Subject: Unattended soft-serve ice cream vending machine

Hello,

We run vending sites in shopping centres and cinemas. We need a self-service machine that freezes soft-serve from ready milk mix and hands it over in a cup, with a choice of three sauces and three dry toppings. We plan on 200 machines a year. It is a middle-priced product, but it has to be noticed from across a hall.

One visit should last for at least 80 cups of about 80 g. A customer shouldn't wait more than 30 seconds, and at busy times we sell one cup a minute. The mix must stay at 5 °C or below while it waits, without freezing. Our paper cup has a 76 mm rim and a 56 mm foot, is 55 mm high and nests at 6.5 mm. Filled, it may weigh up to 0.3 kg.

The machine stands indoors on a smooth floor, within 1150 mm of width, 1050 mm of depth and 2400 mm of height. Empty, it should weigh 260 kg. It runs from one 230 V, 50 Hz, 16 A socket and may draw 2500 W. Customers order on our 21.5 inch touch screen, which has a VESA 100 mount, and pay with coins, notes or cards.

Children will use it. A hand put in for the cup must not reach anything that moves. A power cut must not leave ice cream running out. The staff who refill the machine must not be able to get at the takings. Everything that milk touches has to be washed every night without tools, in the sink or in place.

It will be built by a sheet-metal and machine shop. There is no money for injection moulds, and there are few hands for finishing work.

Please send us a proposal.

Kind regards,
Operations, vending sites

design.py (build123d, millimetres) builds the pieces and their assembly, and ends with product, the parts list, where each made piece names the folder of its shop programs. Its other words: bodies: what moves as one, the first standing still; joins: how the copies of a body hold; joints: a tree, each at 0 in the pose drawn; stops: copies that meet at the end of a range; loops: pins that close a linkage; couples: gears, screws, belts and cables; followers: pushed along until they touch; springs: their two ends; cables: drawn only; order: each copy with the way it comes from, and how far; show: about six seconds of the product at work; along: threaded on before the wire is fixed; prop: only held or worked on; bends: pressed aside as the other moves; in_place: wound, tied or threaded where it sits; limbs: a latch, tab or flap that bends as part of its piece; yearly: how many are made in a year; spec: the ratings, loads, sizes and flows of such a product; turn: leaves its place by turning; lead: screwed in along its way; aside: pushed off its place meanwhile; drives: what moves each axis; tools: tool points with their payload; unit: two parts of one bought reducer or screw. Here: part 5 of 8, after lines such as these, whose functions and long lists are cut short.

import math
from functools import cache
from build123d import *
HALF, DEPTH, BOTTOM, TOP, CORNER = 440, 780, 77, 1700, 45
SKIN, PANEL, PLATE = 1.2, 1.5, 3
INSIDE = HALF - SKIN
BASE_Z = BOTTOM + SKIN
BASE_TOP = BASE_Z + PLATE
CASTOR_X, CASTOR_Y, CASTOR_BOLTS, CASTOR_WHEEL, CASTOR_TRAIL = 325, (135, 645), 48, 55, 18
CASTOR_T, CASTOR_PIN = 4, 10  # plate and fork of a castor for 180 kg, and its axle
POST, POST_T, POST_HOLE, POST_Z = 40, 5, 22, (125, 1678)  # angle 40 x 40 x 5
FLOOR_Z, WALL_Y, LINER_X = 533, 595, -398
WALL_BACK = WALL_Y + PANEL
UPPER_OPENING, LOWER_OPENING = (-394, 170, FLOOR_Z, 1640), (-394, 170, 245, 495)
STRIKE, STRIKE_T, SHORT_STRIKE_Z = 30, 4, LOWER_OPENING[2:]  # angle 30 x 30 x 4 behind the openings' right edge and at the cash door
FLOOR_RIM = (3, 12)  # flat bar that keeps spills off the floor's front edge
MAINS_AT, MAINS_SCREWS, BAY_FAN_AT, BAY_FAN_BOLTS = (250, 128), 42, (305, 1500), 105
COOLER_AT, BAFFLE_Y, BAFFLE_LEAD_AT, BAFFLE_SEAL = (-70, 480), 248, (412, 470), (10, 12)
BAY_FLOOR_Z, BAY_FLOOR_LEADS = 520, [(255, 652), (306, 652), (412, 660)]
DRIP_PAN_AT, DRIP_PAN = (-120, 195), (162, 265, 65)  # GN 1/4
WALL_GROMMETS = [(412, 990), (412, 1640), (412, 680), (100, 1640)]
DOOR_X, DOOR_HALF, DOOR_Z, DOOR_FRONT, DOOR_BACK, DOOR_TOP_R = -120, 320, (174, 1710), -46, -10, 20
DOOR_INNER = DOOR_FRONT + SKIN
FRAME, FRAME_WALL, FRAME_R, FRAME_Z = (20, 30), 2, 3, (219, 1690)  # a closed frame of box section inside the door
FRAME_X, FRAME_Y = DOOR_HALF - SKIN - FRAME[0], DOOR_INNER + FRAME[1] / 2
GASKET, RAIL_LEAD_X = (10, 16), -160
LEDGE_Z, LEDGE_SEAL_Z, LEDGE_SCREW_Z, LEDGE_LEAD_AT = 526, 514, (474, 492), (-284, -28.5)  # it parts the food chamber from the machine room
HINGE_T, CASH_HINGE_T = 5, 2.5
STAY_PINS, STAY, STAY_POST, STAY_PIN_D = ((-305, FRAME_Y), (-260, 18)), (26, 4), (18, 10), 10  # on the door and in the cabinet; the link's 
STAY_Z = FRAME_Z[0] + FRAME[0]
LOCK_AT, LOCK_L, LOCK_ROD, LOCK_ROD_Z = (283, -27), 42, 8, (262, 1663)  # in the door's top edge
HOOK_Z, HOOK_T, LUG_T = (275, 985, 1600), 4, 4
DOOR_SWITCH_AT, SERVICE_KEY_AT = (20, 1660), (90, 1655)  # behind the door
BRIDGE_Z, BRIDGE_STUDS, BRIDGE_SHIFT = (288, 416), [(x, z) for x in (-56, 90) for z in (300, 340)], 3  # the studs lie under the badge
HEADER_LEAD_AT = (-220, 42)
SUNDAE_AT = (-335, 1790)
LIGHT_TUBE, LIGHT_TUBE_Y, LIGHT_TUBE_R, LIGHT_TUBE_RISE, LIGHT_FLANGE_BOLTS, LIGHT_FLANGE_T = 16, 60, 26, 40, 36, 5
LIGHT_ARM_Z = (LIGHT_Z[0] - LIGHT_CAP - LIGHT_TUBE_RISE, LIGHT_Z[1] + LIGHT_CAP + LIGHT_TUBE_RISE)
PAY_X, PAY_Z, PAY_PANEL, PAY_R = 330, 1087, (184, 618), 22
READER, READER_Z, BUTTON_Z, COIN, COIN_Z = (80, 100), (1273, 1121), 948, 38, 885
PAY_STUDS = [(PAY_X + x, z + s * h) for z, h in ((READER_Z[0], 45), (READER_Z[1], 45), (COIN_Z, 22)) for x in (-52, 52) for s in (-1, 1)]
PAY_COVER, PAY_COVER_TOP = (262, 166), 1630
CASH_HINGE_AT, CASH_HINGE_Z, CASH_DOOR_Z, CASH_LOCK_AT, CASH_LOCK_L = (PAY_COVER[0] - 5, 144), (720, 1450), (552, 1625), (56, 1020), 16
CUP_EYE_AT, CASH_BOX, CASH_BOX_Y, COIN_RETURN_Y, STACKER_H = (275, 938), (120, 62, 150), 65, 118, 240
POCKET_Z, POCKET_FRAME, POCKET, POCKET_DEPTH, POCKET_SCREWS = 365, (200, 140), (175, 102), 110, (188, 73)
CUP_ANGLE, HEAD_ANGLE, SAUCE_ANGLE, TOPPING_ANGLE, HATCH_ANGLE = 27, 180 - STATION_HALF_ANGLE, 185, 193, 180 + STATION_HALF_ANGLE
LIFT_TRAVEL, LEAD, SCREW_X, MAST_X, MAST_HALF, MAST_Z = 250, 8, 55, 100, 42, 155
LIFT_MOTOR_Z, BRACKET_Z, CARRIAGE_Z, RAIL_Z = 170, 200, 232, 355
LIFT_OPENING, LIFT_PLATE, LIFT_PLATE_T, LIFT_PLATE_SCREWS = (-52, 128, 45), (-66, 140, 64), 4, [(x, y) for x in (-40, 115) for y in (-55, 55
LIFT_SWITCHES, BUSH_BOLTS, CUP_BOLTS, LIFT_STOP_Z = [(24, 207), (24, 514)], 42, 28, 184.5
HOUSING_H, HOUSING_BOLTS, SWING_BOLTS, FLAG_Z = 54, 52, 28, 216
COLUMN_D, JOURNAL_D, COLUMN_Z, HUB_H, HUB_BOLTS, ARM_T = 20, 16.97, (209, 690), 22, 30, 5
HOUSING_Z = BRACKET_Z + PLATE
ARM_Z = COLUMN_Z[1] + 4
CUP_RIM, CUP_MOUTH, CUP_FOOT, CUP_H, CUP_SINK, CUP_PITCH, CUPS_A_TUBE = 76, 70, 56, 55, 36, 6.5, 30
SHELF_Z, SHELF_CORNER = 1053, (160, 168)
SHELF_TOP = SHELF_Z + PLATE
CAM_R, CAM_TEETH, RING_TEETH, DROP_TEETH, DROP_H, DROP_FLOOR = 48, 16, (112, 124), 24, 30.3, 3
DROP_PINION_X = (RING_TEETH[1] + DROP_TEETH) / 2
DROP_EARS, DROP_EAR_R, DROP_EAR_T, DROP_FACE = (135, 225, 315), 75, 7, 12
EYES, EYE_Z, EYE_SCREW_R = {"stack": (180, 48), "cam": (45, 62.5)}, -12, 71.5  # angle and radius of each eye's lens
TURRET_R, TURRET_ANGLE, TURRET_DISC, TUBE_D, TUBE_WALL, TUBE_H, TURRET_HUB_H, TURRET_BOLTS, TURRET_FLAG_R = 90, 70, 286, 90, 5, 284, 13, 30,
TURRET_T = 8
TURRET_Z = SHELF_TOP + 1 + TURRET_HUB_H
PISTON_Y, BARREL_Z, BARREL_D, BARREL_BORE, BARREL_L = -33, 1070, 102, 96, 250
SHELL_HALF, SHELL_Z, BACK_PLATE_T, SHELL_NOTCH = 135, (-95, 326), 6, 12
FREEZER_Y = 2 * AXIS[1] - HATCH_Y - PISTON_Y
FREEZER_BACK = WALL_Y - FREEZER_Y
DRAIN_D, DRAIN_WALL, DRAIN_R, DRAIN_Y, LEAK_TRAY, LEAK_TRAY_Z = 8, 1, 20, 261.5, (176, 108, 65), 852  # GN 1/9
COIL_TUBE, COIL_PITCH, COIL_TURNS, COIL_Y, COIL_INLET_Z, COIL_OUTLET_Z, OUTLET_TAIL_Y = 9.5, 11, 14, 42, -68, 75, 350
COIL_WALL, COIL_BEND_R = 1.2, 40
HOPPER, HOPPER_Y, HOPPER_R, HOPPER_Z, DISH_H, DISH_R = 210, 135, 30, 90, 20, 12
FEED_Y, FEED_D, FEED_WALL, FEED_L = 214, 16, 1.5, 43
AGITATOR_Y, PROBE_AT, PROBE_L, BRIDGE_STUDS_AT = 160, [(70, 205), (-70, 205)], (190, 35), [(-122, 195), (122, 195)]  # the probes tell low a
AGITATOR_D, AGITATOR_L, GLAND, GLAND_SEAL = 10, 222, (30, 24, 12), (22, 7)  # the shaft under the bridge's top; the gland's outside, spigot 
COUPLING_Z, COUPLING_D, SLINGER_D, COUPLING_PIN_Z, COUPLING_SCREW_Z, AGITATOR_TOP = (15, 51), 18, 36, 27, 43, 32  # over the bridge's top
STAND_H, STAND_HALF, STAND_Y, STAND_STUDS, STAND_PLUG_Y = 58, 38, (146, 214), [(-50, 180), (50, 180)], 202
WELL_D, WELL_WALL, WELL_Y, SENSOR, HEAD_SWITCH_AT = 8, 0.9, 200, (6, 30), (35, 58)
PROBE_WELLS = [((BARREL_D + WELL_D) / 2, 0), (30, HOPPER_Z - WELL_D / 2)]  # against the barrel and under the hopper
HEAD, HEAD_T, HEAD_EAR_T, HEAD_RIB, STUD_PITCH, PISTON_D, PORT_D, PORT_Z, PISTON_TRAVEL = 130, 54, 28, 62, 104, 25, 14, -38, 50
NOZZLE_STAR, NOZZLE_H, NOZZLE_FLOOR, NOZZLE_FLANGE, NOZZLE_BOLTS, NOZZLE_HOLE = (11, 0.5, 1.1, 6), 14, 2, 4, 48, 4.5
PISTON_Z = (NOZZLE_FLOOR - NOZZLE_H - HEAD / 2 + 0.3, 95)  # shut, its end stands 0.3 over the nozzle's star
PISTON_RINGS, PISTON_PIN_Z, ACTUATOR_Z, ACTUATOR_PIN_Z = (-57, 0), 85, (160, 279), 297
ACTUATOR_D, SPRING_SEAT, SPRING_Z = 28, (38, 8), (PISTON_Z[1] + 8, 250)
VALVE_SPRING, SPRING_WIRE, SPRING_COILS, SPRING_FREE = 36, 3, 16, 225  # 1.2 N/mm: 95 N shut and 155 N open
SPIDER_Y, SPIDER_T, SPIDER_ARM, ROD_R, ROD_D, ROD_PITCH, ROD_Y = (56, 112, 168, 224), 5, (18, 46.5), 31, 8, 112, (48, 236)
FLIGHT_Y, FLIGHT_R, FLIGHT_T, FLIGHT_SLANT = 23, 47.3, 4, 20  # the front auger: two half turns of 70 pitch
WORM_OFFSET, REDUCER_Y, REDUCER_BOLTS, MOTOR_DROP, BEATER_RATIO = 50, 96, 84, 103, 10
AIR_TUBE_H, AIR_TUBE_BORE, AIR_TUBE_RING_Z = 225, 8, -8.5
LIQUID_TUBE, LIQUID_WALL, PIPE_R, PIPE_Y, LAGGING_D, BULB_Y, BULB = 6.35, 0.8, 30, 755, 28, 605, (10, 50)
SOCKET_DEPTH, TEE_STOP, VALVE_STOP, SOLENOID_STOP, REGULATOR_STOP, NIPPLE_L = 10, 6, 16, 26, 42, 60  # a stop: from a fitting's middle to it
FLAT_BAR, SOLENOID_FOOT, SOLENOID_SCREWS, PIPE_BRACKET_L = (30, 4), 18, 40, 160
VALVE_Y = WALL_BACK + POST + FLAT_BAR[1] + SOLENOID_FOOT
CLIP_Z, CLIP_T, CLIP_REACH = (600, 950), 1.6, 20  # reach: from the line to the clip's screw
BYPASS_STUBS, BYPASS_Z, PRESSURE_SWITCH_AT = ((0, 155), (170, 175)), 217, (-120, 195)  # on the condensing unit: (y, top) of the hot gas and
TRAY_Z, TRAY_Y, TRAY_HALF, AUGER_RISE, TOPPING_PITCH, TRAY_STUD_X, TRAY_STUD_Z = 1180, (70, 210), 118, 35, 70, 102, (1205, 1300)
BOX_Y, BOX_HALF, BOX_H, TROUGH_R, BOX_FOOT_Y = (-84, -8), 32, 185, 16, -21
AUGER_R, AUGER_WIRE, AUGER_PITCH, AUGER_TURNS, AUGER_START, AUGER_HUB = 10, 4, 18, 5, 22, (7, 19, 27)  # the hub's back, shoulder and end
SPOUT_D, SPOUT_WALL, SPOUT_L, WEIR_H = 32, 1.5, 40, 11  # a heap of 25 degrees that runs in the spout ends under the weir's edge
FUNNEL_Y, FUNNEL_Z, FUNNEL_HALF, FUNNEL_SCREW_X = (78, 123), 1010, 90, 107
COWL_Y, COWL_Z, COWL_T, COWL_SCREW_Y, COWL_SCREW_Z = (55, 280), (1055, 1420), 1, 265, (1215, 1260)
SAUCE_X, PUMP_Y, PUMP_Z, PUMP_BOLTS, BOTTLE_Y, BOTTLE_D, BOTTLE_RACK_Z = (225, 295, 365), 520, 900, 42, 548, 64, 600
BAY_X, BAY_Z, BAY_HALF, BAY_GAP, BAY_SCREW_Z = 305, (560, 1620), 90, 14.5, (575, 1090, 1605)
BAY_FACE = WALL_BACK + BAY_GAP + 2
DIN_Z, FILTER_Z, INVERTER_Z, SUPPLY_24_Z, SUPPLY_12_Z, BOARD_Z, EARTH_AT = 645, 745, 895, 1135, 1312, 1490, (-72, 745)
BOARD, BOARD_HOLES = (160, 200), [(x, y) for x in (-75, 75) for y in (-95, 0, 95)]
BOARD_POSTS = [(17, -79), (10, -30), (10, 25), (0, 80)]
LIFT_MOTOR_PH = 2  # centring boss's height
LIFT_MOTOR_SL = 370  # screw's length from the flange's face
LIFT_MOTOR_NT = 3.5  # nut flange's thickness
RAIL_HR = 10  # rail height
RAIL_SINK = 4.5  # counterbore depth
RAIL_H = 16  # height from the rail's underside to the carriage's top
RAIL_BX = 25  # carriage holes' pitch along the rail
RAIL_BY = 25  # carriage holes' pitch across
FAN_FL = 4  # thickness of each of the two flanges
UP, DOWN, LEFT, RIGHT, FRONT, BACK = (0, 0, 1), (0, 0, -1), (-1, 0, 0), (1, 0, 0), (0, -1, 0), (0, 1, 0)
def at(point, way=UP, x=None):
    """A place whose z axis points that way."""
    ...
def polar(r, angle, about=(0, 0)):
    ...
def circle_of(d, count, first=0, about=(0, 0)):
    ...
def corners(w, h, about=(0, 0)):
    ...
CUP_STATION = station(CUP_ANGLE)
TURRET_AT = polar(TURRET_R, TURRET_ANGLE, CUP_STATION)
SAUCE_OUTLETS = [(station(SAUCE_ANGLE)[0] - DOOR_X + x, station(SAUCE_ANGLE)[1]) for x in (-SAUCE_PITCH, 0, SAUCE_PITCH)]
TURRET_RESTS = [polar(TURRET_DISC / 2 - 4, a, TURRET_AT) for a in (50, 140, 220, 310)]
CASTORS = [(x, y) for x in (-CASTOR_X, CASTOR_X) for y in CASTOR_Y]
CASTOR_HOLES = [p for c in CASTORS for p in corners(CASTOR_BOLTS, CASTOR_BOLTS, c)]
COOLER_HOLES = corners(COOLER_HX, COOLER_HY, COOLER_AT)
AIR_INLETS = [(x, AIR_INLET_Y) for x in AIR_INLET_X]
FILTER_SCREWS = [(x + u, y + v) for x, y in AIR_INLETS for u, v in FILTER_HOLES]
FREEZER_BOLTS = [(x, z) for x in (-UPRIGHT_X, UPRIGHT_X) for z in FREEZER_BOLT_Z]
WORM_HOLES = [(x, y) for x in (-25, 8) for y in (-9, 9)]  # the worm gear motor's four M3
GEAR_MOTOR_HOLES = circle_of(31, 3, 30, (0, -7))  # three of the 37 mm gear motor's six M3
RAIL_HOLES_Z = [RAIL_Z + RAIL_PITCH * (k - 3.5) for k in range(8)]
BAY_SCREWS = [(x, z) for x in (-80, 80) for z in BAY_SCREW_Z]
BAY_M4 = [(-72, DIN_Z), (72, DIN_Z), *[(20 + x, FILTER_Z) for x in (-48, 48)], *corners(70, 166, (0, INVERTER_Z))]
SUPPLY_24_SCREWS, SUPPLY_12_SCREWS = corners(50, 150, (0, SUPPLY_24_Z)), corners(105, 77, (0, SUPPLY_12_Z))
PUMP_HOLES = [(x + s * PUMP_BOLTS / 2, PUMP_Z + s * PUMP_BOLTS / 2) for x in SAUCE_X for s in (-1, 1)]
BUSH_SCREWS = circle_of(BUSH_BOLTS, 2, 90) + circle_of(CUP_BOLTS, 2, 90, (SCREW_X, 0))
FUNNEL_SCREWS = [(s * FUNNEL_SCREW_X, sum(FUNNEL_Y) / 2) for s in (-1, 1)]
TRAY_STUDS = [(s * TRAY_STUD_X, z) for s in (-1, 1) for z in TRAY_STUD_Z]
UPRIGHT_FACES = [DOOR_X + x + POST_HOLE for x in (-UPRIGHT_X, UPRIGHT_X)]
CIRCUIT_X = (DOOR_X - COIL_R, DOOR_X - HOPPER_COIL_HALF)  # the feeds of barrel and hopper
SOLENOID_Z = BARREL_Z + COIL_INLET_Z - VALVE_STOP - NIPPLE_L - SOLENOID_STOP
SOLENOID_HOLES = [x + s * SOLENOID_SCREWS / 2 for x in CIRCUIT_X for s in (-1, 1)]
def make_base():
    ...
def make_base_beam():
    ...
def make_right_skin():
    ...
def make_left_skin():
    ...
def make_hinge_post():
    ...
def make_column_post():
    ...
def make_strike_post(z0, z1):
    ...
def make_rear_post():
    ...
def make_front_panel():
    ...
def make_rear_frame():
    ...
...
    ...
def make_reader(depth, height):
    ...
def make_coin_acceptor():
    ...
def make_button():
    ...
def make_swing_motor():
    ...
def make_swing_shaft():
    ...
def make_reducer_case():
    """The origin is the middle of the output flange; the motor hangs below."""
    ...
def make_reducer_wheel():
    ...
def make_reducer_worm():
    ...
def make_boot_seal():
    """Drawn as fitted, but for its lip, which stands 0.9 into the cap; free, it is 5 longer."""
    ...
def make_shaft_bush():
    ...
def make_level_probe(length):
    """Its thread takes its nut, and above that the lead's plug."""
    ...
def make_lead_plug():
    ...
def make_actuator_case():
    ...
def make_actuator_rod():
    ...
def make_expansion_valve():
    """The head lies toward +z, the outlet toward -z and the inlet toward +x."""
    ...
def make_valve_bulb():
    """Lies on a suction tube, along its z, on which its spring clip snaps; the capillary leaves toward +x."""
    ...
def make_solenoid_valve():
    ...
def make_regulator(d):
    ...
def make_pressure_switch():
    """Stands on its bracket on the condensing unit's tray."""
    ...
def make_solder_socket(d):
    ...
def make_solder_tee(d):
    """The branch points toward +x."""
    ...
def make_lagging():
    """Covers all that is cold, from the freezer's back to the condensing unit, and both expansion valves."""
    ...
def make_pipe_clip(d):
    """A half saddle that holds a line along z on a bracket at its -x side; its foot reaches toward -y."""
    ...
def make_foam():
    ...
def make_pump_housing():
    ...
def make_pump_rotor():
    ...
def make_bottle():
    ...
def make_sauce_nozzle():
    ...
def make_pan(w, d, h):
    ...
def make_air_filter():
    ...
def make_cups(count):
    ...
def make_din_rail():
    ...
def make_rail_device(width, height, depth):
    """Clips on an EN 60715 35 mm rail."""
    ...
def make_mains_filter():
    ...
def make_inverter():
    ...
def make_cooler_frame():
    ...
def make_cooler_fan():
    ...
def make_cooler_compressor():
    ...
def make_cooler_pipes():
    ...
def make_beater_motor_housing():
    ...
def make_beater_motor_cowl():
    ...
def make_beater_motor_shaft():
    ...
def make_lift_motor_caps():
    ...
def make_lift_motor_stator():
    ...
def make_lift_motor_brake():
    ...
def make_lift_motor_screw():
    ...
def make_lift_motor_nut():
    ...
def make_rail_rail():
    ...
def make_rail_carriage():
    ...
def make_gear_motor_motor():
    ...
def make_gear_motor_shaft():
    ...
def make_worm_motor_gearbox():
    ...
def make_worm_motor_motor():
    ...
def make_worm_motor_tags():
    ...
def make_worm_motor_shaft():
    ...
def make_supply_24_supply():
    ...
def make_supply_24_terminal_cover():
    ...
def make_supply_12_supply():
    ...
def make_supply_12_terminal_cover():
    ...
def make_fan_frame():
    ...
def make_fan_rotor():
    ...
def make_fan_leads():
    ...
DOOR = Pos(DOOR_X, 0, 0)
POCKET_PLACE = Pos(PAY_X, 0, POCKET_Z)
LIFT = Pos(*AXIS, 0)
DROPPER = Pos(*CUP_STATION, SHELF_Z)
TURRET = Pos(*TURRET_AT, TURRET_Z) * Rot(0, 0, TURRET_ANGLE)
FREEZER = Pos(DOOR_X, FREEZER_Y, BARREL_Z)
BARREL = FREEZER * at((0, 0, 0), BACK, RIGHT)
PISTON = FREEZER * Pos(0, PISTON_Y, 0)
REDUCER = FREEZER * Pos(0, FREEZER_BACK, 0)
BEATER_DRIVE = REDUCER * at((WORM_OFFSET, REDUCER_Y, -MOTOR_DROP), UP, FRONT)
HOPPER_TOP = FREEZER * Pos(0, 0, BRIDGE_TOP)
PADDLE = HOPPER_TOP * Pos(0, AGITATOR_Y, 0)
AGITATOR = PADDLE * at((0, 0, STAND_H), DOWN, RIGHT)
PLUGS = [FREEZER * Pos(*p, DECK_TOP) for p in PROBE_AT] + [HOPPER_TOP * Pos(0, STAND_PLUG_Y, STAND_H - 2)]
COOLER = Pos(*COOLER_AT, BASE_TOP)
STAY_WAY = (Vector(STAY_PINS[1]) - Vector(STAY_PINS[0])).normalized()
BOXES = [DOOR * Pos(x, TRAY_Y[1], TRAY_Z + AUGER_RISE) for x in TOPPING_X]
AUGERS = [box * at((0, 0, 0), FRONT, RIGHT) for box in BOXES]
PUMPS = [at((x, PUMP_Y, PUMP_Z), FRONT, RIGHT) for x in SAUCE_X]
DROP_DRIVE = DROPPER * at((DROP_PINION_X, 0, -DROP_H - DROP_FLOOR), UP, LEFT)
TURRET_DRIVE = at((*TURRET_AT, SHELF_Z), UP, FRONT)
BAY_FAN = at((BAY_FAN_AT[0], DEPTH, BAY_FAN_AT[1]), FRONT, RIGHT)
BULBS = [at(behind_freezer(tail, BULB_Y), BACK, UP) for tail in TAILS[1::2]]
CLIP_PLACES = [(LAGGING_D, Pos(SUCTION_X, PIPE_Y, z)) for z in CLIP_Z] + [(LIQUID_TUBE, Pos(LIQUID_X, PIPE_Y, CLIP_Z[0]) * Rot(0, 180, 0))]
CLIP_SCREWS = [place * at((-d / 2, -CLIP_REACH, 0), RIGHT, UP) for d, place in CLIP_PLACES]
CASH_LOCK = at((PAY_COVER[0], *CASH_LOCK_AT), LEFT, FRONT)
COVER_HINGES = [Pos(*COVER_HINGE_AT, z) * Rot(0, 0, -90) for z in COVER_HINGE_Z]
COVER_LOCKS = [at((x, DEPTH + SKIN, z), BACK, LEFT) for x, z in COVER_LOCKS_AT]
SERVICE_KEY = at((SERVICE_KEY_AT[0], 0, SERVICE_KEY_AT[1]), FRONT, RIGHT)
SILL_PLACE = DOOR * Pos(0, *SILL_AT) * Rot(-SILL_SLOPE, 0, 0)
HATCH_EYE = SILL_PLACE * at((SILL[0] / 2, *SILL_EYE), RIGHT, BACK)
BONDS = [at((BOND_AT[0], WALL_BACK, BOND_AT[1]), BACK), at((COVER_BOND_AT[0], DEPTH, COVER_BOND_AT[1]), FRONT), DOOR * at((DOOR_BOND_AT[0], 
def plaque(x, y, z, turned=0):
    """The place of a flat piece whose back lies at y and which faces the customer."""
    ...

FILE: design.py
def on_sundae(u, v, proud=25, turned=0):
    return plaque(SUNDAE_AT[0] + u, -proud, SUNDAE_AT[1] + v, turned)


def dropper_eye(name):
    angle, r = EYES[name]
    return DROPPER * at((*polar(r, angle), EYE_Z), (*polar(1, angle), 0))


def in_bay(x, z, proud=0, along=LEFT):
    return at((BAY_X + x, BAY_FACE + proud, z), BACK, along)


if __name__ == "__main__":
    assembly = Compound(children=[
        Pos() * make_base(),  # Base-1
        *[Pos(x, DEPTH / 2, BASE_TOP + 25) * make_base_beam() for x in (-CASTOR_X, CASTOR_X)],  # Base beam
        Pos(0, DEPTH / 2, 0) * make_right_skin(),  # Right skin-1
        Pos(0, DEPTH / 2, 0) * make_left_skin(),  # Left skin-1
        Pos(-INSIDE, PANEL, 0) * make_hinge_post(),  # Hinge post-1
        Pos(INSIDE, PANEL, 0) * Rot(0, 0, 90) * make_column_post(),  # Column post-1
        *[Pos(x, PANEL, 0) * Rot(0, 0, 90) * make_strike_post(FLOOR_Z, POST_Z[1]) for x in (UPPER_OPENING[1] + STRIKE, PAY_COVER[0] + PANEL)],  # Strike post
        Pos(LOWER_OPENING[1] + STRIKE, PANEL, 0) * Rot(0, 0, 90) * make_strike_post(*SHORT_STRIKE_Z),  # Short strike post-1
        *[Pos(x, DEPTH - PANEL, sum(POST_Z) / 2) * turned * make_rear_post() for x, turned in ((-INSIDE, Rot(180, 0, 0)), (INSIDE, Rot(0, 0, 180)))],  # Rear post
        Pos(0, WALL_Y + 5, FLOOR_Z - PANEL - 15) * make_cross_beam(),  # Cross beam-1
        Pos() * make_chamber_floor(),  # Chamber floor-1
        Pos(0, PANEL + STRIKE_T + FLOOR_RIM[0] / 2, FLOOR_Z + FLOOR_RIM[1] / 2) * make_floor_rim(),  # Floor rim-1
        at((0, PANEL, STAY_Z), RIGHT, DOWN) * make_stay_beam(),  # Stay beam-1
        Pos() * make_back_wall(),  # Back wall-1
        *[Pos(x, WALL_BACK, 0) * Rot(0, 0, 90) * make_upright() for x in UPRIGHT_FACES],  # Upright
        Pos(0, WALL_BACK + POST + FLAT_BAR[1] / 2, SOLENOID_Z) * make_valve_bracket(),  # Valve bracket-1
        *[Pos((screw * Pos(0, 0, -FLAT_BAR[1] / 2)).position) * make_pipe_bracket() for screw in CLIP_SCREWS],  # Pipe bracket
        Pos() * make_bay_floor(),  # Bay floor-1
        DOOR * make_leak_shelf(),  # Leak shelf-1
        Pos(DOOR_X, WALL_Y - LEAK_TRAY[1] / 2 - 1, LEAK_TRAY_Z + LEAK_TRAY[2] - 2) * make_pan(*LEAK_TRAY),  # Leak tray-1
        Pos() * make_baffle(),  # Baffle-1
        Pos() * make_baffle_seal(),  # Baffle seal-1
        at((BAFFLE_LEAD_AT[0], BAFFLE_Y, BAFFLE_LEAD_AT[1]), BACK) * make_grommet(32, SKIN),  # Baffle grommet-1
        *[Pos(*p, BAY_FLOOR_Z) * make_grommet(32, SKIN) for p in BAY_FLOOR_LEADS],  # Baffle grommet
        Pos() * make_liner(),  # Liner-1
        Pos() * make_cup_shelf(),  # Cup shelf-1
        Pos() * make_pump_bracket(),  # Pump bracket-1
        *[at((x, PUMP_Y + 2, z), BACK) * make_clinch_nut(4) for x, z in PUMP_HOLES],  # Clinch nut M4
        Pos() * make_bottle_rack(),  # Bottle rack-1
        Pos() * make_front_panel(),  # Front panel-1
        Pos(0, DEPTH, 0) * make_rear_frame(),  # Rear frame-1
        Pos() * make_roof(),  # Roof-1
        Pos(0, DEPTH, 0) * make_rear_cover(),  # Rear cover-1
        *[place * make_hinge_door_leaf(HINGE_T, SKIN) for place in COVER_HINGES],  # Cover hinge leaf
        *[place * make_lock_body(CASH_LOCK_L) for place in COVER_LOCKS],  # Cover lock
        *[place * make_cam_lock_plug() for place in COVER_LOCKS],  # Cover lock plug
        *[place * make_lock_cam(SKIN + PANEL + POST_T + 0.2) for place in COVER_LOCKS],  # Cover lock cam
        *[lock * at((0, 0, -SKIN), DOWN, RIGHT) * make_nut(19, 22, 4) for lock in COVER_LOCKS],  # Lock nut
        *[lock * at((0, 0, CAM_SEAT - 2), DOWN) * make_nut(4) for lock in COVER_LOCKS],  # Nut M4
        *[at((x, 0, z), BACK) * make_pin(4, 12) for x, z in PAY_STUDS],  # Clinch stud M4
        *[at((BAY_X + x, WALL_Y, z), BACK) * make_tube(7.1, 1.55, PANEL + BAY_GAP) for x, z in BAY_SCREWS],  # Bay standoff
        *[LIFT * at((x, y, FLOOR_Z - PANEL), DOWN) * make_clinch_nut(5) for x, y in LIFT_PLATE_SCREWS],  # Floor nut
        at((PAY_X, COIN_RETURN_Y, FLOOR_Z), DOWN) * make_grommet(40, PANEL),  # Coin grommet-1
        at((*HEADER_LEAD_AT, TOP + SKIN), DOWN) * make_grommet(20, PANEL + SKIN),  # Roof grommet-1
        at((-HALF - LIGHT_FLANGE_T, LIGHT_TUBE_Y, LIGHT_ARM_Z[1]), RIGHT) * make_grommet(10, LIGHT_FLANGE_T + SKIN),  # Header grommet-1
        *[at((x, WALL_Y, z), BACK) * make_grommet(32, PANEL) for x, z in WALL_GROMMETS],  # Wall grommet
        *[Pos(*p, BASE_Z) * make_castor_fork() for p in CASTORS],  # Castor fork
        *[at((x, y + CASTOR_AXLE[0], CASTOR_WHEEL / 2), RIGHT) * make_castor_wheel() for x, y in CASTORS],  # Castor wheel
        *[at((*p, BASE_Z - CASTOR_T), DOWN) * make_hex_bolt(6, 16) for p in CASTOR_HOLES],  # Bolt M6x16
        *[Pos(*p, BASE_TOP) * make_lock_nut(6) for p in CASTOR_HOLES],  # Castor nut
        *[Pos(*p, BASE_TOP) * make_air_filter() for p in AIR_INLETS],  # Air filter
        *[Pos(*p, BASE_TOP + 2) * make_filter_frame() for p in AIR_INLETS],  # Filter frame
        *[Pos(*p, BASE_TOP + 2 + PANEL) * make_thumb_screw(3, 8) for p in FILTER_SCREWS],  # Filter screw
        Pos(*DRIP_PAN_AT, FLOOR_Z) * make_pan(*DRIP_PAN),  # Drip pan-1
        COOLER * make_cooler_frame(),  # Condenser-1
        COOLER * make_cooler_fan(),  # Condenser fan-1
        COOLER * make_cooler_compressor(),  # Compressor-1
        COOLER * make_cooler_pipes(),  # Condenser pipes-1
        COOLER * Pos(*PRESSURE_SWITCH_AT, 0) * make_pressure_switch(),  # Pressure switch-1
        COOLER * make_bypass_line(),  # Bypass line-1
        COOLER * Pos(*BYPASS_VALVE) * Rot(0, 0, -90) * make_regulator(LIQUID_TUBE),  # Bypass valve-1
        COOLER * Pos(*BYPASS_PATH[-1]) * make_solder_socket(LIQUID_TUBE),  # Liquid socket-1
        *[at((*p, BASE_Z), DOWN) * make_hex_bolt(8, 16) for p in COOLER_HOLES],  # Condenser bolt
        *[Pos(*p, BASE_TOP + 2) * make_lock_nut(8) for p in COOLER_HOLES],  # Nyloc nut M8
        Pos() * make_liquid_line(),  # Liquid line-1
        Pos() * make_suction_line(),  # Suction line-1
        Pos() * make_liquid_branch(),  # Liquid branch-1
        *[Pos(CIRCUIT_X[0], VALVE_Y, z) * make_tube(LIQUID_TUBE, LIQUID_WALL, NIPPLE_L) for z in (LIQUID_TEE[2] + TEE_STOP, SOLENOID_Z + SOLENOID_STOP)],  # Liquid nipple
        Pos(CIRCUIT_X[1], VALVE_Y, SOLENOID_Z + SOLENOID_STOP) * make_tube(LIQUID_TUBE, LIQUID_WALL, HOPPER_FEED_L),  # Hopper feed-1
        at(LIQUID_TEE, UP, LEFT) * make_solder_tee(LIQUID_TUBE),  # Liquid tee-1
        *[Pos(x, VALVE_Y, SOLENOID_Z) * make_solenoid_valve() for x in CIRCUIT_X],  # Solenoid valve
        *[at(p, BACK, DOWN) * make_expansion_valve() for p in EXPANSION_VALVES],  # Expansion valve
        *[place * make_valve_bulb() for place in BULBS],  # Valve bulb
        Pos() * make_barrel_suction(),  # Barrel suction-1
        Pos(*SUCTION_TEE[:2], SUCTION_TEE[2] + TEE_STOP) * make_tube(COIL_TUBE, COIL_WALL, HOPPER_SUCTION_L),  # Hopper suction-1
        at(SUCTION_TEE, RIGHT, UP) * make_solder_tee(COIL_TUBE),  # Suction tee-1
        Pos(*REGULATOR) * make_regulator(COIL_TUBE),  # Pressure regulator-1
        Pos() * make_lagging(),  # Lagging-1
        *[place * make_pipe_clip(d) for d, place in CLIP_PLACES[:2]],  # Suction clip
        CLIP_PLACES[2][1] * make_pipe_clip(LIQUID_TUBE),  # Liquid clip-1
        *[at(p, BACK) * make_solder_socket(COIL_TUBE) for p in (BARREL_SUCTION[0], SUCTION_PATH[-1])],  # Suction socket
        at(LIQUID_PATH[-1], BACK) * make_solder_socket(LIQUID_TUBE),  # Liquid socket-2
        BARREL * make_barrel(),  # Barrel-1
        BARREL * Pos(0, 0, BARREL_L) * make_barrel_cap(),  # Barrel cap-1
        BARREL * Pos(0, 0, BARREL_L) * make_shaft_bush(),  # Shaft bush-1
        FREEZER * make_drain_tube(),  # Drain tube-1
        FREEZER * make_freezer_face(),  # Freezer face-1
        FREEZER * make_freezer_back(),  # Freezer back-1
        *[FREEZER * Pos(0, (FREEZER_BACK - BACK_PLATE_T + PLATE) / 2, 0) * Rot(0, 0, a) * make_freezer_shell() for a in (0, 180)],  # Freezer shell
        FREEZER * make_evaporator(),  # Evaporator-1
        FREEZER * make_hopper_coil(),  # Hopper coil-1
        FREEZER * Pos(0, FEED_Y, HOPPER_Z + SKIN - FEED_L) * make_feed_tube(),  # Feed tube-1
        FREEZER * make_hopper_floor(),  # Hopper floor-1
        FREEZER * make_hopper_wall(),  # Hopper wall-1
        FREEZER * make_hopper_deck(),  # Hopper deck-1
        *[FREEZER * Pos(*p, DECK_TOP) * make_pin(4, 12) for p in BRIDGE_STUDS_AT],  # Hopper stud
        *[FREEZER * Pos(0, 0, ACTUATOR_PIN_Z) * Rot(0, a, 0) * make_actuator_lug() for a in (0, 180)],  # Actuator lug
        *[FREEZER * at((x, 0, z), FRONT) * make_pin(8, 45) for x, z in corners(STUD_PITCH, STUD_PITCH)],  # Freezer door stud
        *[at((DOOR_X + x, FREEZER_Y, z), FRONT) * make_pin(5, 12) for x, z in TRAY_STUDS],  # Tray stud
        FREEZER * make_foam(),  # Foam-1
        *[FREEZER * at((x, WELL_Y, z), BACK) * make_tube(WELL_D, WELL_WALL, FREEZER_BACK - WELL_Y) for x, z in PROBE_WELLS],  # Probe well
        FREEZER * at((HEAD_SWITCH_AT[0], PLATE, HEAD_SWITCH_AT[1]), BACK) * make_tube(WELL_D, WELL_WALL, FREEZER_BACK - PLATE),  # Switch well-1
        FREEZER * at((PROBE_WELLS[0][0], WELL_Y, PROBE_WELLS[0][1]), BACK) * make_pin(*SENSOR),  # Barrel probe-1
        FREEZER * at((PROBE_WELLS[1][0], WELL_Y, PROBE_WELLS[1][1]), BACK) * make_pin(*SENSOR),  # Hopper probe-1
        FREEZER * at((HEAD_SWITCH_AT[0], PLATE, HEAD_SWITCH_AT[1]), BACK) * make_pin(*SENSOR),  # Freezer door switch-1
        *[FREEZER * at((x, FREEZER_BACK - BACK_PLATE_T, z), FRONT, UP) * make_hex_bolt(8, 25) for x, z in FREEZER_BOLTS],  # Freezer bolt
        *[at((DOOR_X + x, WALL_BACK + POST_T, BARREL_Z + z), BACK) * make_lock_nut(8) for x, z in FREEZER_BOLTS],  # Nyloc nut M8
        REDUCER * make_reducer_case(),  # Reducer case-1
        REDUCER * at((0, REDUCER_Y, 0), BACK, RIGHT) * make_reducer_wheel(),  # Reducer wheel-1
        BEATER_DRIVE * make_reducer_worm(),  # Reducer worm-1
        *[REDUCER * at((x, 8, z), BACK) * make_tube(10.8, 2.15, 1.8) for x, z in corners(REDUCER_BOLTS, REDUCER_BOLTS)],  # Reducer washer
        *[REDUCER * at((x, 9.8, z), BACK) * make_hex_bolt(6, 16) for x, z in corners(REDUCER_BOLTS, REDUCER_BOLTS)],  # Bolt M6x16
        BEATER_DRIVE * make_beater_motor_housing(),  # Beater motor-1
        BEATER_DRIVE * make_beater_motor_cowl(),  # Beater motor cowl-1
        BEATER_DRIVE * make_beater_motor_shaft(),  # Beater motor shaft-1
        *[BEATER_DRIVE * Pos(*p, 8) * make_hex_bolt(6, 16) for p in circle_of(100, 4, 45)],  # Bolt M6x16
        BARREL * make_drive_shaft(),  # Drive shaft-1
        BARREL * Pos(0, 0, BOOT_Y) * make_boot_seal(),  # Boot seal-1
        BARREL * make_beater_core(),  # Beater core-1
        BARREL * make_beater_hub(),  # Beater hub-1
        *[BARREL * Pos(0, 0, y) * make_beater_spider() for y in SPIDER_Y],  # Beater spider
        *[BARREL * Pos(0, 0, ROD_Y[0]) * Rot(0, 0, a - 360 * (SPIDER_Y[0] - ROD_Y[0]) / ROD_PITCH) * make_helix(ROD_R, ROD_PITCH, ROD_Y[1] - ROD_Y[0], ROD_D) for a in (0, 180)],  # Beater rod
        *[BARREL * Rot(0, 0, a) * Pos(0, 0, FLIGHT_Y) * Rot(FLIGHT_SLANT, 0, 0) * make_beater_flight() for a in (0, 180)],  # Beater flight
        *[BARREL * Rot(0, 0, a) * make_scraper() for a in (0, 180)],  # Scraper
        FREEZER * make_freezer_door(),  # Freezer door-1
        FREEZER * at((0, -1.15, 0), FRONT) * make_o_ring(104, 3),  # Freezer door seal-1
        FREEZER * at((HEAD_SWITCH_AT[0], -0.2, HEAD_SWITCH_AT[1]), BACK) * make_set_screw(6, 8),  # Freezer door magnet-1
        *[FREEZER * at((x, -HEAD_EAR_T, z), FRONT) * make_knurled_nut(8) for x, z in corners(STUD_PITCH, STUD_PITCH)],  # Stud nut
        PISTON * Pos(0, 0, -HEAD / 2) * make_nozzle(),  # Nozzle-1
        PISTON * Pos(0, 0, -HEAD / 2 - 1.2) * make_tube(32, 3, 1.5),  # Nozzle seal-1
        *[PISTON * at((*p, -HEAD / 2 - 12), DOWN) * make_set_screw(4, 20) for p in circle_of(NOZZLE_BOLTS, 2)],  # Nozzle stud
        *[PISTON * at((*p, -HEAD / 2 - NOZZLE_FLANGE), DOWN) * make_knurled_nut(4) for p in circle_of(NOZZLE_BOLTS, 2)],  # Knurled nut M4
        PISTON * make_piston(),  # Piston-1
        *[PISTON * Pos(0, 0, z) * make_o_ring(20.5, 2.5) for z in PISTON_RINGS],  # Piston seal
        PISTON * make_actuator_case(),  # Valve actuator-1
        PISTON * make_actuator_rod(),  # Valve actuator rod-1
        PISTON * Pos(0, 0, SPRING_Z[0]) * make_tube(VALVE_SPRING, SPRING_WIRE, SPRING_Z[1] - SPRING_Z[0]),  # Valve spring-1
        PISTON * Pos(0, 0, PISTON_Z[1]) * make_spring_seat(),  # Spring seat-1
        PISTON * at((0, -18, PISTON_Z[1] + SPRING_SEAT[1] / 2), FRONT) * make_set_screw(4, 12),  # Spring seat screw-1
        PISTON * at((PISTON_D / 2, 0, PISTON_PIN_Z), RIGHT) * make_thumb_screw(6, 25),  # Piston screw-1
        PISTON * at((25, 0, ACTUATOR_PIN_Z), RIGHT) * make_cap_screw(6, 60),  # Actuator bolt-1
        PISTON * at((-25, 0, ACTUATOR_PIN_Z), LEFT) * make_knurled_nut(6),  # Actuator nut-1
        FREEZER * Pos(0, FEED_Y, HOPPER_Z + SKIN) * make_air_tube(),  # Air tube-1
        FREEZER * Pos(0, FEED_Y, HOPPER_Z + SKIN + AIR_TUBE_RING_Z) * make_o_ring(9.5, 2),  # Air tube seal-1
        FREEZER * make_hopper_bridge(),  # Hopper bridge-1
        *[HOPPER_TOP * Pos(*p, 0) * make_knurled_nut(4) for p in BRIDGE_STUDS_AT],  # Knurled nut M4
        PADDLE * make_agitator_gland(),  # Agitator gland-1
        PADDLE * Pos(0, 0, GLAND[2] - GLAND_SEAL[1]) * make_lip_seal(),  # Agitator seal-1
        *[HOPPER_TOP * Pos(*p, 0) * make_pin(4, 12) for p in STAND_STUDS],  # Hopper stud
        HOPPER_TOP * make_agitator_stand(),  # Agitator stand-1
        *[HOPPER_TOP * Pos(*p, 2) * make_knurled_nut(4) for p in STAND_STUDS],  # Knurled nut M4
        AGITATOR * make_gear_motor_motor(),  # Agitator motor-1
        AGITATOR * make_gear_motor_shaft(),  # Agitator motor shaft-1
        *[AGITATOR * Pos(*p, 2) * make_button_screw(3, 4) for p in GEAR_MOTOR_HOLES],  # Gear motor screw
        PADDLE * make_agitator_coupling(),  # Agitator coupling-1
        PADDLE * make_agitator_shaft(),  # Agitator shaft-1
        PADDLE * Pos(0, 0, -AGITATOR_L - 2) * make_agitator_paddle(),  # Agitator paddle-1
        PADDLE * at((0, -8.5, COUPLING_SCREW_Z), FRONT) * make_set_screw(4, 6),  # Set screw M4x6-1
        PADDLE * at((0, -COUPLING_D / 2, COUPLING_PIN_Z), FRONT) * make_thumb_screw(4, 16),  # Paddle screw-1
        PLUGS[0] * make_level_probe(PROBE_L[0]),  # Level probe-1
        PLUGS[1] * make_level_probe(PROBE_L[1]),  # Full probe-1
        PLUGS[2] * make_level_probe(12),  # Motor plug-1
        FREEZER * make_hopper_lid(),  # Hopper lid-1
        *[plug * Pos(0, 0, t) * make_nut(8, 13, 4) for plug, t in zip(PLUGS, (PLATE, PLATE, 2))],  # Stainless nut M8x1
        *[plug * Pos(0, 0, 20) * make_lead_plug() for plug in PLUGS],  # Lead socket
        FREEZER * Pos(FILLER_PLACE.position) * make_filler_neck(),  # Filler neck-1
        FREEZER * FILLER_PLACE * make_filler_tray(),  # Filler tray-1
        FREEZER * FILLER_PLACE * make_filler_cover(),  # Filler cover-1

        DOOR * make_filler_saddle(),  # Filler saddle-1
        LIFT * make_lift_plate(),  # Lift plate-1
        LIFT * make_mast(),  # Mast-1
        LIFT * make_lift_motor_shelf(),  # Lift motor shelf-1
        *[LIFT * Pos(*p, FLOOR_Z + LIFT_PLATE_T) * make_button_screw(5, 10) for p in LIFT_PLATE_SCREWS],  # Lift plate screw
        LIFT * Pos(0, 0, FLOOR_Z + LIFT_PLATE_T) * make_column_bush(),  # Column bush-1
        LIFT * Pos(SCREW_X, 0, FLOOR_Z + LIFT_PLATE_T) * make_screw_cup(),  # Screw cup-1
        *[LIFT * Pos(*p, FLOOR_Z + LIFT_PLATE_T + 4) * make_screw_with_washer(3, 10) for p in BUSH_SCREWS],  # Bush screw
        LIFT * Pos(SCREW_X, 0, 0) * make_lift_stop(),  # Lift stop-1
        LIFT * at((MAST_X, 0, RAIL_Z), LEFT, UP) * make_rail_rail(),  # Lift rail-1
        LIFT * at((MAST_X, 0, CARRIAGE_Z), LEFT, UP) * make_rail_carriage(),  # Lift carriage-1
        *[LIFT * at((MAST_X - RAIL_HR + RAIL_SINK, 0, z), LEFT) * make_cap_screw(3, 10) for z in RAIL_HOLES_Z],  # Cap screw M3x10
        LIFT * Pos(SCREW_X, 0, LIFT_MOTOR_Z) * make_lift_motor_caps(),  # Lift motor-1
        LIFT * Pos(SCREW_X, 0, LIFT_MOTOR_Z) * make_lift_motor_stator(),  # Lift motor stator-1
        LIFT * Pos(SCREW_X, 0, LIFT_MOTOR_Z) * make_lift_motor_brake(),  # Lift brake-1
        LIFT * Pos(SCREW_X, 0, LIFT_MOTOR_Z) * make_lift_motor_screw(),  # Lead screw-1
        LIFT * Pos(SCREW_X, 0, BRACKET_Z - 6 - (LIFT_MOTOR_SL + LIFT_MOTOR_PH) / 2) * make_lift_motor_nut(),  # Lead nut-1
        *[LIFT * Pos(*p, LIFT_MOTOR_Z + LIFT_PLATE_T) * make_cap_screw(3, 8) for p in corners(31, 31, (SCREW_X, 0))],  # Cap screw M3x8
        *[LIFT * at((MAST_X - RAIL_H + 1.5, y, z), RIGHT) * make_pin(8, 30) for y, z in LIFT_SWITCHES],  # Lift switch
        LIFT * make_carriage_bracket(),  # Carriage bracket-1
        *[LIFT * at((MAST_X - RAIL_H - PLATE, y, z), LEFT) * make_cap_screw(3, 6) for y, z in corners(RAIL_BY, RAIL_BX, (0, CARRIAGE_Z))],  # Carriage screw
        *[LIFT * at((*p, BRACKET_Z - LIFT_MOTOR_NT), DOWN) * make_cap_screw(3, 8) for p in circle_of(16, 4, 0, (SCREW_X, 0))],  # Cap screw M3x8
        LIFT * Pos(0, 0, BRACKET_Z) * make_swing_motor(),  # Swing motor-1
        LIFT * Pos(0, 0, BRACKET_Z) * make_swing_shaft(),  # Swing motor shaft-1
        *[LIFT * Pos(*p, HOUSING_Z) * make_button_screw(3, 8) for p in circle_of(SWING_BOLTS, 4)],  # Screw M3x8
        LIFT * Pos(0, 0, HOUSING_Z) * make_swing_housing(),  # Swing housing-1
        *[LIFT * Pos(*p, HOUSING_Z + 5) * make_cap_screw(3, 8) for p in circle_of(HOUSING_BOLTS, 4, 45)],  # Cap screw M3x8
        *[LIFT * Pos(0, 0, HOUSING_Z + HOUSING_H - z) * make_tube(30, 4.3, 7) for z in (14, 7)],  # Swing bearing outer
        *[LIFT * Pos(0, 0, HOUSING_Z + HOUSING_H - z) * make_tube(21.2, 2.1, 7) for z in (14, 7)],  # Swing bearing inner
        *[LIFT * at((MAST_X + PLATE, y, z), RIGHT) * make_nut(8, 13, 4) for y, z in LIFT_SWITCHES],  # Sensor nut M8x1
        LIFT * at((-13.8, 0, FLAG_Z), LEFT) * make_pin(8, 30),  # Swing switch-1
        LIFT * at((-22, 0, FLAG_Z), LEFT, BACK) * make_nut(8, 13, 4),  # Sensor nut M8x1-3
        LIFT * make_column(),  # Column-1
        LIFT * at((-13, 0, FLAG_Z), LEFT) * make_set_screw(4, 10),  # Column set screw-1
        LIFT * make_arm_hub(),  # Arm hub-1
        LIFT * at((0, 20, COLUMN_Z[1] - 9), FRONT) * make_tube(5.04, 1, 40),  # Hub pin-1
        LIFT * Pos(0, 0, ARM_Z) * Rot(0, 0, CUP_ANGLE) * make_arm(),  # Arm-1
        *[LIFT * Pos(*p, ARM_Z + ARM_T) * make_button_screw(4, 12) for p in circle_of(HUB_BOLTS, 4, CUP_ANGLE + 18)],  # Arm screw
        Pos(*CUP_STATION, ARM_Z + ARM_T - CUP_SINK) * make_cups(1),  # Cup-1
        DROPPER * make_dropper_housing(),  # Dropper housing-1
        DROPPER * make_drop_ring(),  # Drop ring-1
        *[DROPPER * Rot(0, 0, 45 + 90 * k) * Pos(CAM_R, 0, 0) * make_drop_cam() for k in range(4)],  # Drop cam
        DROPPER * Pos(DROP_PINION_X, 0, -DROP_H) * make_drop_pinion(),  # Drop pinion-1
        DROP_DRIVE * make_worm_motor_gearbox(),  # Drop gearbox-1
        DROP_DRIVE * make_worm_motor_motor(),  # Drop motor-1
        DROP_DRIVE * make_worm_motor_tags(),  # Drop motor tags-1
        DROP_DRIVE * Rot(0, 0, -90) * make_worm_motor_shaft(),  # Drop motor shaft-1
        *[DROP_DRIVE * Pos(u, v, DROP_FLOOR) * make_button_screw(3, 6) for u, v in WORM_HOLES if u < 0],  # Screw M3x6
        *[DROPPER * at((*polar(DROP_EAR_R, a), -DROP_EAR_T), DOWN) * make_cap_screw(3, 10) for a in DROP_EARS],  # Cap screw M3x10
        dropper_eye("stack") * make_pin(8, 30),  # Stack eye-1
        dropper_eye("cam") * make_pin(8, 30),  # Cam eye-1
        *[DROPPER * at((*polar(EYE_SCREW_R, a), EYE_Z - 10.5), DOWN) * make_tapping_screw(2.9, 6.5) for a, r in EYES.values()],  # Eye screw
        *[Pos(*p, SHELF_TOP) * make_turret_rest() for p in TURRET_RESTS],  # Turret rest
        *[at((*p, SHELF_Z), DOWN) * make_button_screw(4, 12) for p in TURRET_RESTS],  # Screw M4x12
        TURRET_DRIVE * make_worm_motor_gearbox(),  # Turret gearbox-1
        TURRET_DRIVE * make_worm_motor_motor(),  # Turret motor-1
        TURRET_DRIVE * make_worm_motor_tags(),  # Turret motor tags-1
        TURRET_DRIVE * Rot(0, 0, 180) * make_worm_motor_shaft(),  # Turret motor shaft-1
        *[TURRET_DRIVE * Pos(*p, PLATE) * make_button_screw(3, 6) for p in WORM_HOLES],  # Screw M3x6
        Pos(*TURRET_AT, SHELF_TOP + 1) * make_turret_hub(),  # Turret hub-1
        at((TURRET_AT[0], TURRET_AT[1] + 7.5, SHELF_TOP + 5.5), BACK) * make_set_screw(4, 5),  # Set screw M4x5-1
        TURRET * make_turret_base(),  # Turret base-1
        TURRET * Pos(0, 0, TURRET_T + TUBE_H) * make_turret_top(),  # Turret top-1
        *[TURRET * Pos(*p, TURRET_T) * make_tube(TUBE_D, TUBE_WALL, TUBE_H) for p in circle_of(2 * TURRET_R, 3, 180)],  # Cup tube
        *[Pos(*p, TURRET_Z + TURRET_T) * make_button_screw(4, 14) for p in circle_of(TURRET_BOLTS, 3, 30, TURRET_AT)],  # Turret screw
        *[TURRET * at((*p, 0), DOWN) * make_cap_screw(4, 8) for p in circle_of(2 * TURRET_FLAG_R, 3)],  # Turret flag
        at((*polar(TURRET_FLAG_R, TURRET_ANGLE, TURRET_AT), TURRET_Z - 5), DOWN) * make_pin(8, 30),  # Turret switch-1
        at((*polar(TURRET_FLAG_R, TURRET_ANGLE, TURRET_AT), SHELF_Z), DOWN) * make_nut(8, 13, 4),  # Sensor nut M8x1-4
        *[TURRET * Pos(*polar(TURRET_R, a), SHELF_TOP - TURRET_Z) * make_cups(CUPS_A_TUBE) for a in (60, -60)],  # Cup stack
        DOOR * make_topping_tray(),  # Topping tray-1
        *[DOOR * Pos(*p, TRAY_Z) * Rot(0, 0, 30) * make_weld_nut() for p in FUNNEL_SCREWS],  # Weld nut M4
        *[DOOR * at((s * (TRAY_HALF - 2), COWL_SCREW_Y, z), (-s, 0, 0)) * make_weld_nut() for s in (1, -1) for z in COWL_SCREW_Z],  # Weld nut M4
        *[at((DOOR_X + x, FREEZER_Y - 2, z), FRONT) * make_nut(5) for x, z in TRAY_STUDS],  # Tray nut
        *[place * make_gear_motor_motor() for place in AUGERS],  # Auger motor
        *[place * make_gear_motor_shaft() for place in AUGERS],  # Auger motor shaft
        *[auger * Pos(*p, 2) * make_button_screw(3, 4) for auger in AUGERS for p in GEAR_MOTOR_HOLES],  # Gear motor screw
        *[place * make_topping_trough() for place in BOXES],  # Topping trough
        *[place * make_topping_front() for place in BOXES],  # Topping front
        *[place * make_topping_back() for place in BOXES],  # Topping back
        *[box * Pos(0, BOX_FOOT_Y, 2 - AUGER_RISE) * make_weld_nut() for box in BOXES],  # Weld nut M4
        *[auger * Pos(0, 0, -BOX_Y[0] - 2) * make_tube(SPOUT_D, SPOUT_WALL, SPOUT_L) for auger in AUGERS],  # Topping spout
        *[auger * Pos(0, 0, SPOUT_L - BOX_Y[0] - 2) * make_spout_weir() for auger in AUGERS],  # Spout weir
        *[place * make_topping_lid() for place in BOXES],  # Topping lid
        *[box * at((0, BOX_FOOT_Y, -AUGER_RISE - 2), DOWN) * make_thumb_screw(4, 8) for box in BOXES],  # Thumb screw M4x8
        *[place * make_auger_hub() for place in AUGERS],  # Auger hub
        *[auger * Pos(0, 0, AUGER_START) * make_helix(AUGER_R, AUGER_PITCH, AUGER_PITCH * AUGER_TURNS, AUGER_WIRE) for auger in AUGERS],  # Auger coil
        *[auger * at((0, 8.5, 15), BACK) * make_set_screw(4, 6) for auger in AUGERS],  # Set screw M4x6
        DOOR * make_funnel_slope(-1),  # Left funnel slope-1
        DOOR * make_funnel_slope(1),  # Right funnel slope-1
        *[DOOR * Pos(0, y, 0) * make_funnel_side() for y in (FUNNEL_Y[0] - 1, FUNNEL_Y[1])],  # Funnel side
        DOOR * make_sauce_bracket(),  # Sauce bracket-1
        *[DOOR * at((*p, TRAY_Z - 3), DOWN) * make_thumb_screw(4, 8) for p in FUNNEL_SCREWS],  # Thumb screw M4x8
        *[DOOR * Pos(0, 0, sum(COWL_Z) / 2) * Rot(0, a, 0) * make_cowl_half() for a in (0, 180)],  # Cowl half
        *[DOOR * at((s * (TRAY_HALF + COWL_T), COWL_SCREW_Y, z), (s, 0, 0)) * make_thumb_screw(4, 8) for s in (1, -1) for z in COWL_SCREW_Z],  # Thumb screw M4x8
        *[DOOR * Pos(*p, FUNNEL_Z + 17.5) * make_sauce_nozzle() for p in SAUCE_OUTLETS],  # Sauce nozzle
        *[DOOR * at((*p, FUNNEL_Z + 15), DOWN) * make_nut(8, 13, 4) for p in SAUCE_OUTLETS],  # Stainless nut M8x1
        *[place * make_pump_housing() for place in PUMPS],  # Sauce pump
        *[place * make_pump_rotor() for place in PUMPS],  # Sauce pump rotor
        *[pump * Pos(s * PUMP_BOLTS / 2, s * PUMP_BOLTS / 2, 24) * make_cap_screw(4, 30) for pump in PUMPS for s in (-1, 1)],  # Pump screw
        *[Pos(x, BOTTLE_Y, FLOOR_Z) * make_bottle() for x in SAUCE_X],  # Sauce bottle
        plaque(PAY_X, 0, PAY_Z) * make_payment_backing(),  # Payment backing-1
        plaque(PAY_X, -3, PAY_Z) * make_payment_plate(),  # Payment plate-1
        plaque(PAY_X, -3, PAY_Z) * make_payment_ring(),  # Payment ring-1
        at((PAY_X, PANEL, READER_Z[0]), BACK, RIGHT) * make_reader(100, STACKER_H),  # Note acceptor-1
        at((PAY_X, PANEL, READER_Z[1]), BACK, RIGHT) * make_reader(40, 100),  # Card reader-1
        at((PAY_X, PANEL, COIN_Z), BACK, RIGHT) * make_coin_acceptor(),  # Coin acceptor-1
        *[at((x, PANEL + 2, z), BACK) * make_nut(4) for x, z in PAY_STUDS],  # Nut M4
        at((PAY_X, -5, BUTTON_Z), FRONT) * make_button(),  # Return button-1
        at((PAY_X, PANEL, BUTTON_Z), BACK) * make_nut(16, 19, 3),  # Button nut-1
        Pos() * make_payment_cover(),  # Payment cover-1
        Pos() * make_cash_door(),  # Cash door-1
        CASH_LOCK * make_lock_body(CASH_LOCK_L),  # Cash lock-1
        CASH_LOCK * make_cam_lock_plug(),  # Cash lock plug-1
        CASH_LOCK * make_lock_cam(PANEL + 0.3),  # Cash lock cam-1
        CASH_LOCK * at((0, 0, CAM_SEAT - 2), DOWN) * make_nut(4),  # Nut M4-15
        at((CUP_EYE_AT[0], PAY_COVER[1] + 10, CUP_EYE_AT[1]), FRONT) * make_pin(8, 30),  # Cup eye-1
        *[at((CUP_EYE_AT[0], y, CUP_EYE_AT[1]), way) * make_nut(8, 13, 4) for y, way in ((PAY_COVER[1], BACK), (PAY_COVER[1] - SKIN, FRONT))],  # Sensor nut M8x1
        SILL_PLACE * make_sill(),  # Sill-1
        DOOR * make_sill_stand(),  # Sill stand-1
        HATCH_EYE * Pos(0, 0, -5.7) * make_pin(18, 50),  # Hatch eye-1
        *[HATCH_EYE * Pos(0, 0, z) * make_nut(18, 24, 4) for z in (-SKIN - 4, 0)],  # Hatch eye nut
        Pos(PAY_X, CASH_BOX_Y, FLOOR_Z) * make_cash_box(),  # Cash box-1
        at((DOOR_SWITCH_AT[0], DOOR_INNER + 2, DOOR_SWITCH_AT[1]), BACK) * make_pin(8, 60),  # Door switch-1
        *[at((DOOR_SWITCH_AT[0], y, DOOR_SWITCH_AT[1]), way, RIGHT) * make_nut(8, 13, 4) for y, way in ((PANEL, BACK), (0, FRONT))],  # Sensor nut M8x1
        SERVICE_KEY * make_service_key(),  # Service key-1
        SERVICE_KEY * at((0, 0, -PANEL), DOWN, RIGHT) * make_nut(19, 22, 4),  # Lock nut-3
        POCKET_PLACE * make_pocket_frame(),  # Pocket frame-1
        POCKET_PLACE * make_pocket_wall(),  # Pocket wall-1
        POCKET_PLACE * make_pocket_floor(),  # Pocket floor-1
        POCKET_PLACE * make_pocket_hood(),  # Pocket hood-1
        *[POCKET_PLACE * at((x, -PANEL, z), FRONT) * make_button_screw(3, 8) for x, z in corners(*POCKET_SCREWS)],  # Screw M3x8
        *[POCKET_PLACE * at((x, PANEL, z), BACK, UP) * make_nut(3) for x, z in corners(*POCKET_SCREWS)],  # Nut M3
        Pos(BAY_X, 0, 0) * make_electrical_plate(),  # Electrical plate-1
        *[at((BAY_X + x, BAY_FACE - 2, z), FRONT) * make_clinch_nut(4) for x, z in BAY_M4 + [EARTH_AT]],  # Clinch nut M4
        *[in_bay(x, z) * make_button_screw(4, 10) for x, z in BAY_SCREWS],  # Screw M4x10
        *[at((x, VALVE_Y - SOLENOID_FOOT + 2, SOLENOID_Z), BACK) * make_button_screw(4, 10) for x in SOLENOID_HOLES],  # Screw M4x10
        *[screw * Pos(0, 0, CLIP_T) * make_button_screw(4, 10) for screw in CLIP_SCREWS],  # Screw M4x10
        in_bay(0, DIN_Z) * make_din_rail(),  # DIN rail-1
        *[in_bay(x, z, 1) * make_button_screw(4, 6) for x, z in BAY_M4[:2]],  # Screw M4x6
        in_bay(44, DIN_Z) * make_rail_device(36, 85, 68),  # Breaker-1
        in_bay(1, DIN_Z) * make_rail_device(45, 77, 80),  # Contactor-1
        in_bay(-43, DIN_Z) * make_rail_device(38, 48, 42),  # Terminal block-1
        in_bay(20, FILTER_Z) * make_mains_filter(),  # Mains filter-1
        *[in_bay(x, z, 1.5) * make_button_screw(4, 6) for x, z in BAY_M4[2:4]],  # Screw M4x6
        in_bay(*EARTH_AT) * make_tube(9, 2.35, 0.8),  # Earth tag-1
        in_bay(*EARTH_AT, 0.8) * make_tube(8, 1.85, 0.5),  # Earth washer-1
        in_bay(*EARTH_AT, 1.3) * make_button_screw(4, 6),  # Earth screw-1
        *[bond * Pos(0, 0, -t) * make_pin(4, 12) for bond, t in zip(BONDS, (PANEL, SKIN, SKIN))],  # Bond stud
        *[place * make_tube(8, 1.85, 0.5) for place in BONDS],  # Earth washer
        *[bond * Pos(0, 0, 0.5) * make_tube(9, 2.35, 0.8) for bond in BONDS],  # Bond tag
        *[bond * Pos(0, 0, 1.3) * make_nut(4) for bond in BONDS],  # Bond nut
        in_bay(0, INVERTER_Z) * make_inverter(),  # Inverter-1
        *[in_bay(x, z, 3) * make_button_screw(4, 8) for x, z in BAY_M4[4:]],  # Screw M4x8
        in_bay(0, SUPPLY_24_Z, 0, DOWN) * make_supply_24_supply(),  # Supply 24 V-1
        in_bay(0, SUPPLY_24_Z, 0, DOWN) * make_supply_24_terminal_cover(),  # Supply 24 V cover-1
        *[at((BAY_X + x, BAY_FACE - 2, z), FRONT) * make_button_screw(4, 5) for x, z in SUPPLY_24_SCREWS],  # Supply 24 V screw
        in_bay(0, SUPPLY_12_Z, 0, RIGHT) * make_supply_12_supply(),  # Supply 12 V-1
        in_bay(0, SUPPLY_12_Z, 0, RIGHT) * make_supply_12_terminal_cover(),  # Supply 12 V cover-1
        *[at((BAY_X + x, BAY_FACE - 2.5, z), FRONT) * make_button_screw(3, 4) for x, z in SUPPLY_12_SCREWS],  # Supply 12 V screw
        *[at((BAY_X + x, BAY_FACE - 2, z), FRONT) * make_tube(7, 1.9, 0.5) for x, z in SUPPLY_12_SCREWS],  # Supply washer
        *[in_bay(x, BOARD_Z + z, -2) * make_tube(4.2, 0.6, 10) for x, z in BOARD_HOLES],  # Board standoff
        *[in_bay(x, BOARD_Z + z) * make_pin(7, 8) for x, z in BOARD_POSTS],  # Board post
        in_bay(0, BOARD_Z, 8) * make_control_board(),  # Control board-1
        *[in_bay(x, BOARD_Z + z, 9.6) * make_button_screw(3, 6) for x, z in BOARD_HOLES],  # Screw M3x6
        BAY_FAN * make_fan_frame(),  # Bay fan-1
        BAY_FAN * make_fan_rotor(),  # Bay fan rotor-1
        BAY_FAN * make_fan_leads(),  # Bay fan leads-1
        *[BAY_FAN * at((*p, -SKIN), DOWN) * make_button_screw(4, 10) for p in corners(BAY_FAN_BOLTS, BAY_FAN_BOLTS)],  # Screw M4x10
        *[BAY_FAN * Pos(*p, FAN_FL) * make_nut(4) for p in corners(BAY_FAN_BOLTS, BAY_FAN_BOLTS)],  # Nut M4
        at((MAINS_AT[0], DEPTH, MAINS_AT[1]), BACK, LEFT) * make_mains_inlet(),  # Mains inlet-1
        *[at((MAINS_AT[0] + s * MAINS_SCREWS / 2, DEPTH + 3, MAINS_AT[1]), BACK) * make_button_screw(3, 10) for s in (-1, 1)],  # Mains inlet screw
        *[at((MAINS_AT[0] + s * MAINS_SCREWS / 2, DEPTH - PANEL, MAINS_AT[1]), FRONT, UP) * make_nut(3) for s in (-1, 1)],  # Nut M3
        DOOR * make_door_face(),  # Door face-1
        DOOR * make_lock_rim(),  # Lock rim-1
        DOOR * make_hinge_rim(),  # Hinge rim-1
        *[DOOR * Pos(s * (FRAME_X + FRAME[0] / 2), FRAME_Y, 0) * Rot(0, 0, a) * make_door_stile() for s, a in ((-1, 180), (1, 0))],  # Door stile
        *[DOOR * Pos(0, FRAME_Y, z) * make_door_rail() for z in (FRAME_Z[0] + FRAME[0] / 2, FRAME_Z[1] - FRAME[0] / 2)],  # Door rail
        DOOR * Pos(RAIL_LEAD_X, FRAME_Y, FRAME_Z[1] - FRAME[0]) * make_grommet(12, FRAME[0]),  # Rail grommet-1
        *[DOOR * Pos(*LOCK_AT, z + dz) * make_rod_lug() for z in HOOK_Z for dz in (-LUG_T - 0.3, HOOK_T + 0.3)],  # Rod lug
        DOOR * make_door_gasket(),  # Door gasket-1
        DOOR * make_door_ledge(),  # Door ledge-1
        *[DOOR * at((s * (FRAME_X - PANEL), FRAME_Y, z), (-s, 0, 0)) * make_tapping_screw(4.2, 9.5) for s in (-1, 1) for z in LEDGE_SCREW_Z],  # Retainer screw
        DOOR * make_ledge_wiper(),  # Ledge wiper-1
        DOOR * make_cross_gasket(),  # Cross gasket-1
        *[Pos(*p, STAY_Z) * make_stay_post() for p in STAY_PINS],  # Stay post
        at((*STAY_PINS[0], STAY_Z + STAY_POST[1]), UP, STAY_WAY) * make_door_stay(),  # Door stay-1
        *[Pos(*p, STAY_Z + STAY_POST[1] + STAY[1] + 0.5) * make_screw_with_washer(5, 12) for p in STAY_PINS],  # Stay screw
        DOOR * make_shutter_bridge(),  # Shutter bridge-1
        *[DOOR * at((x, DOOR_FRONT, z), BACK) * make_pin(4, 12) for x, z in BRIDGE_STUDS],  # Clinch stud M4
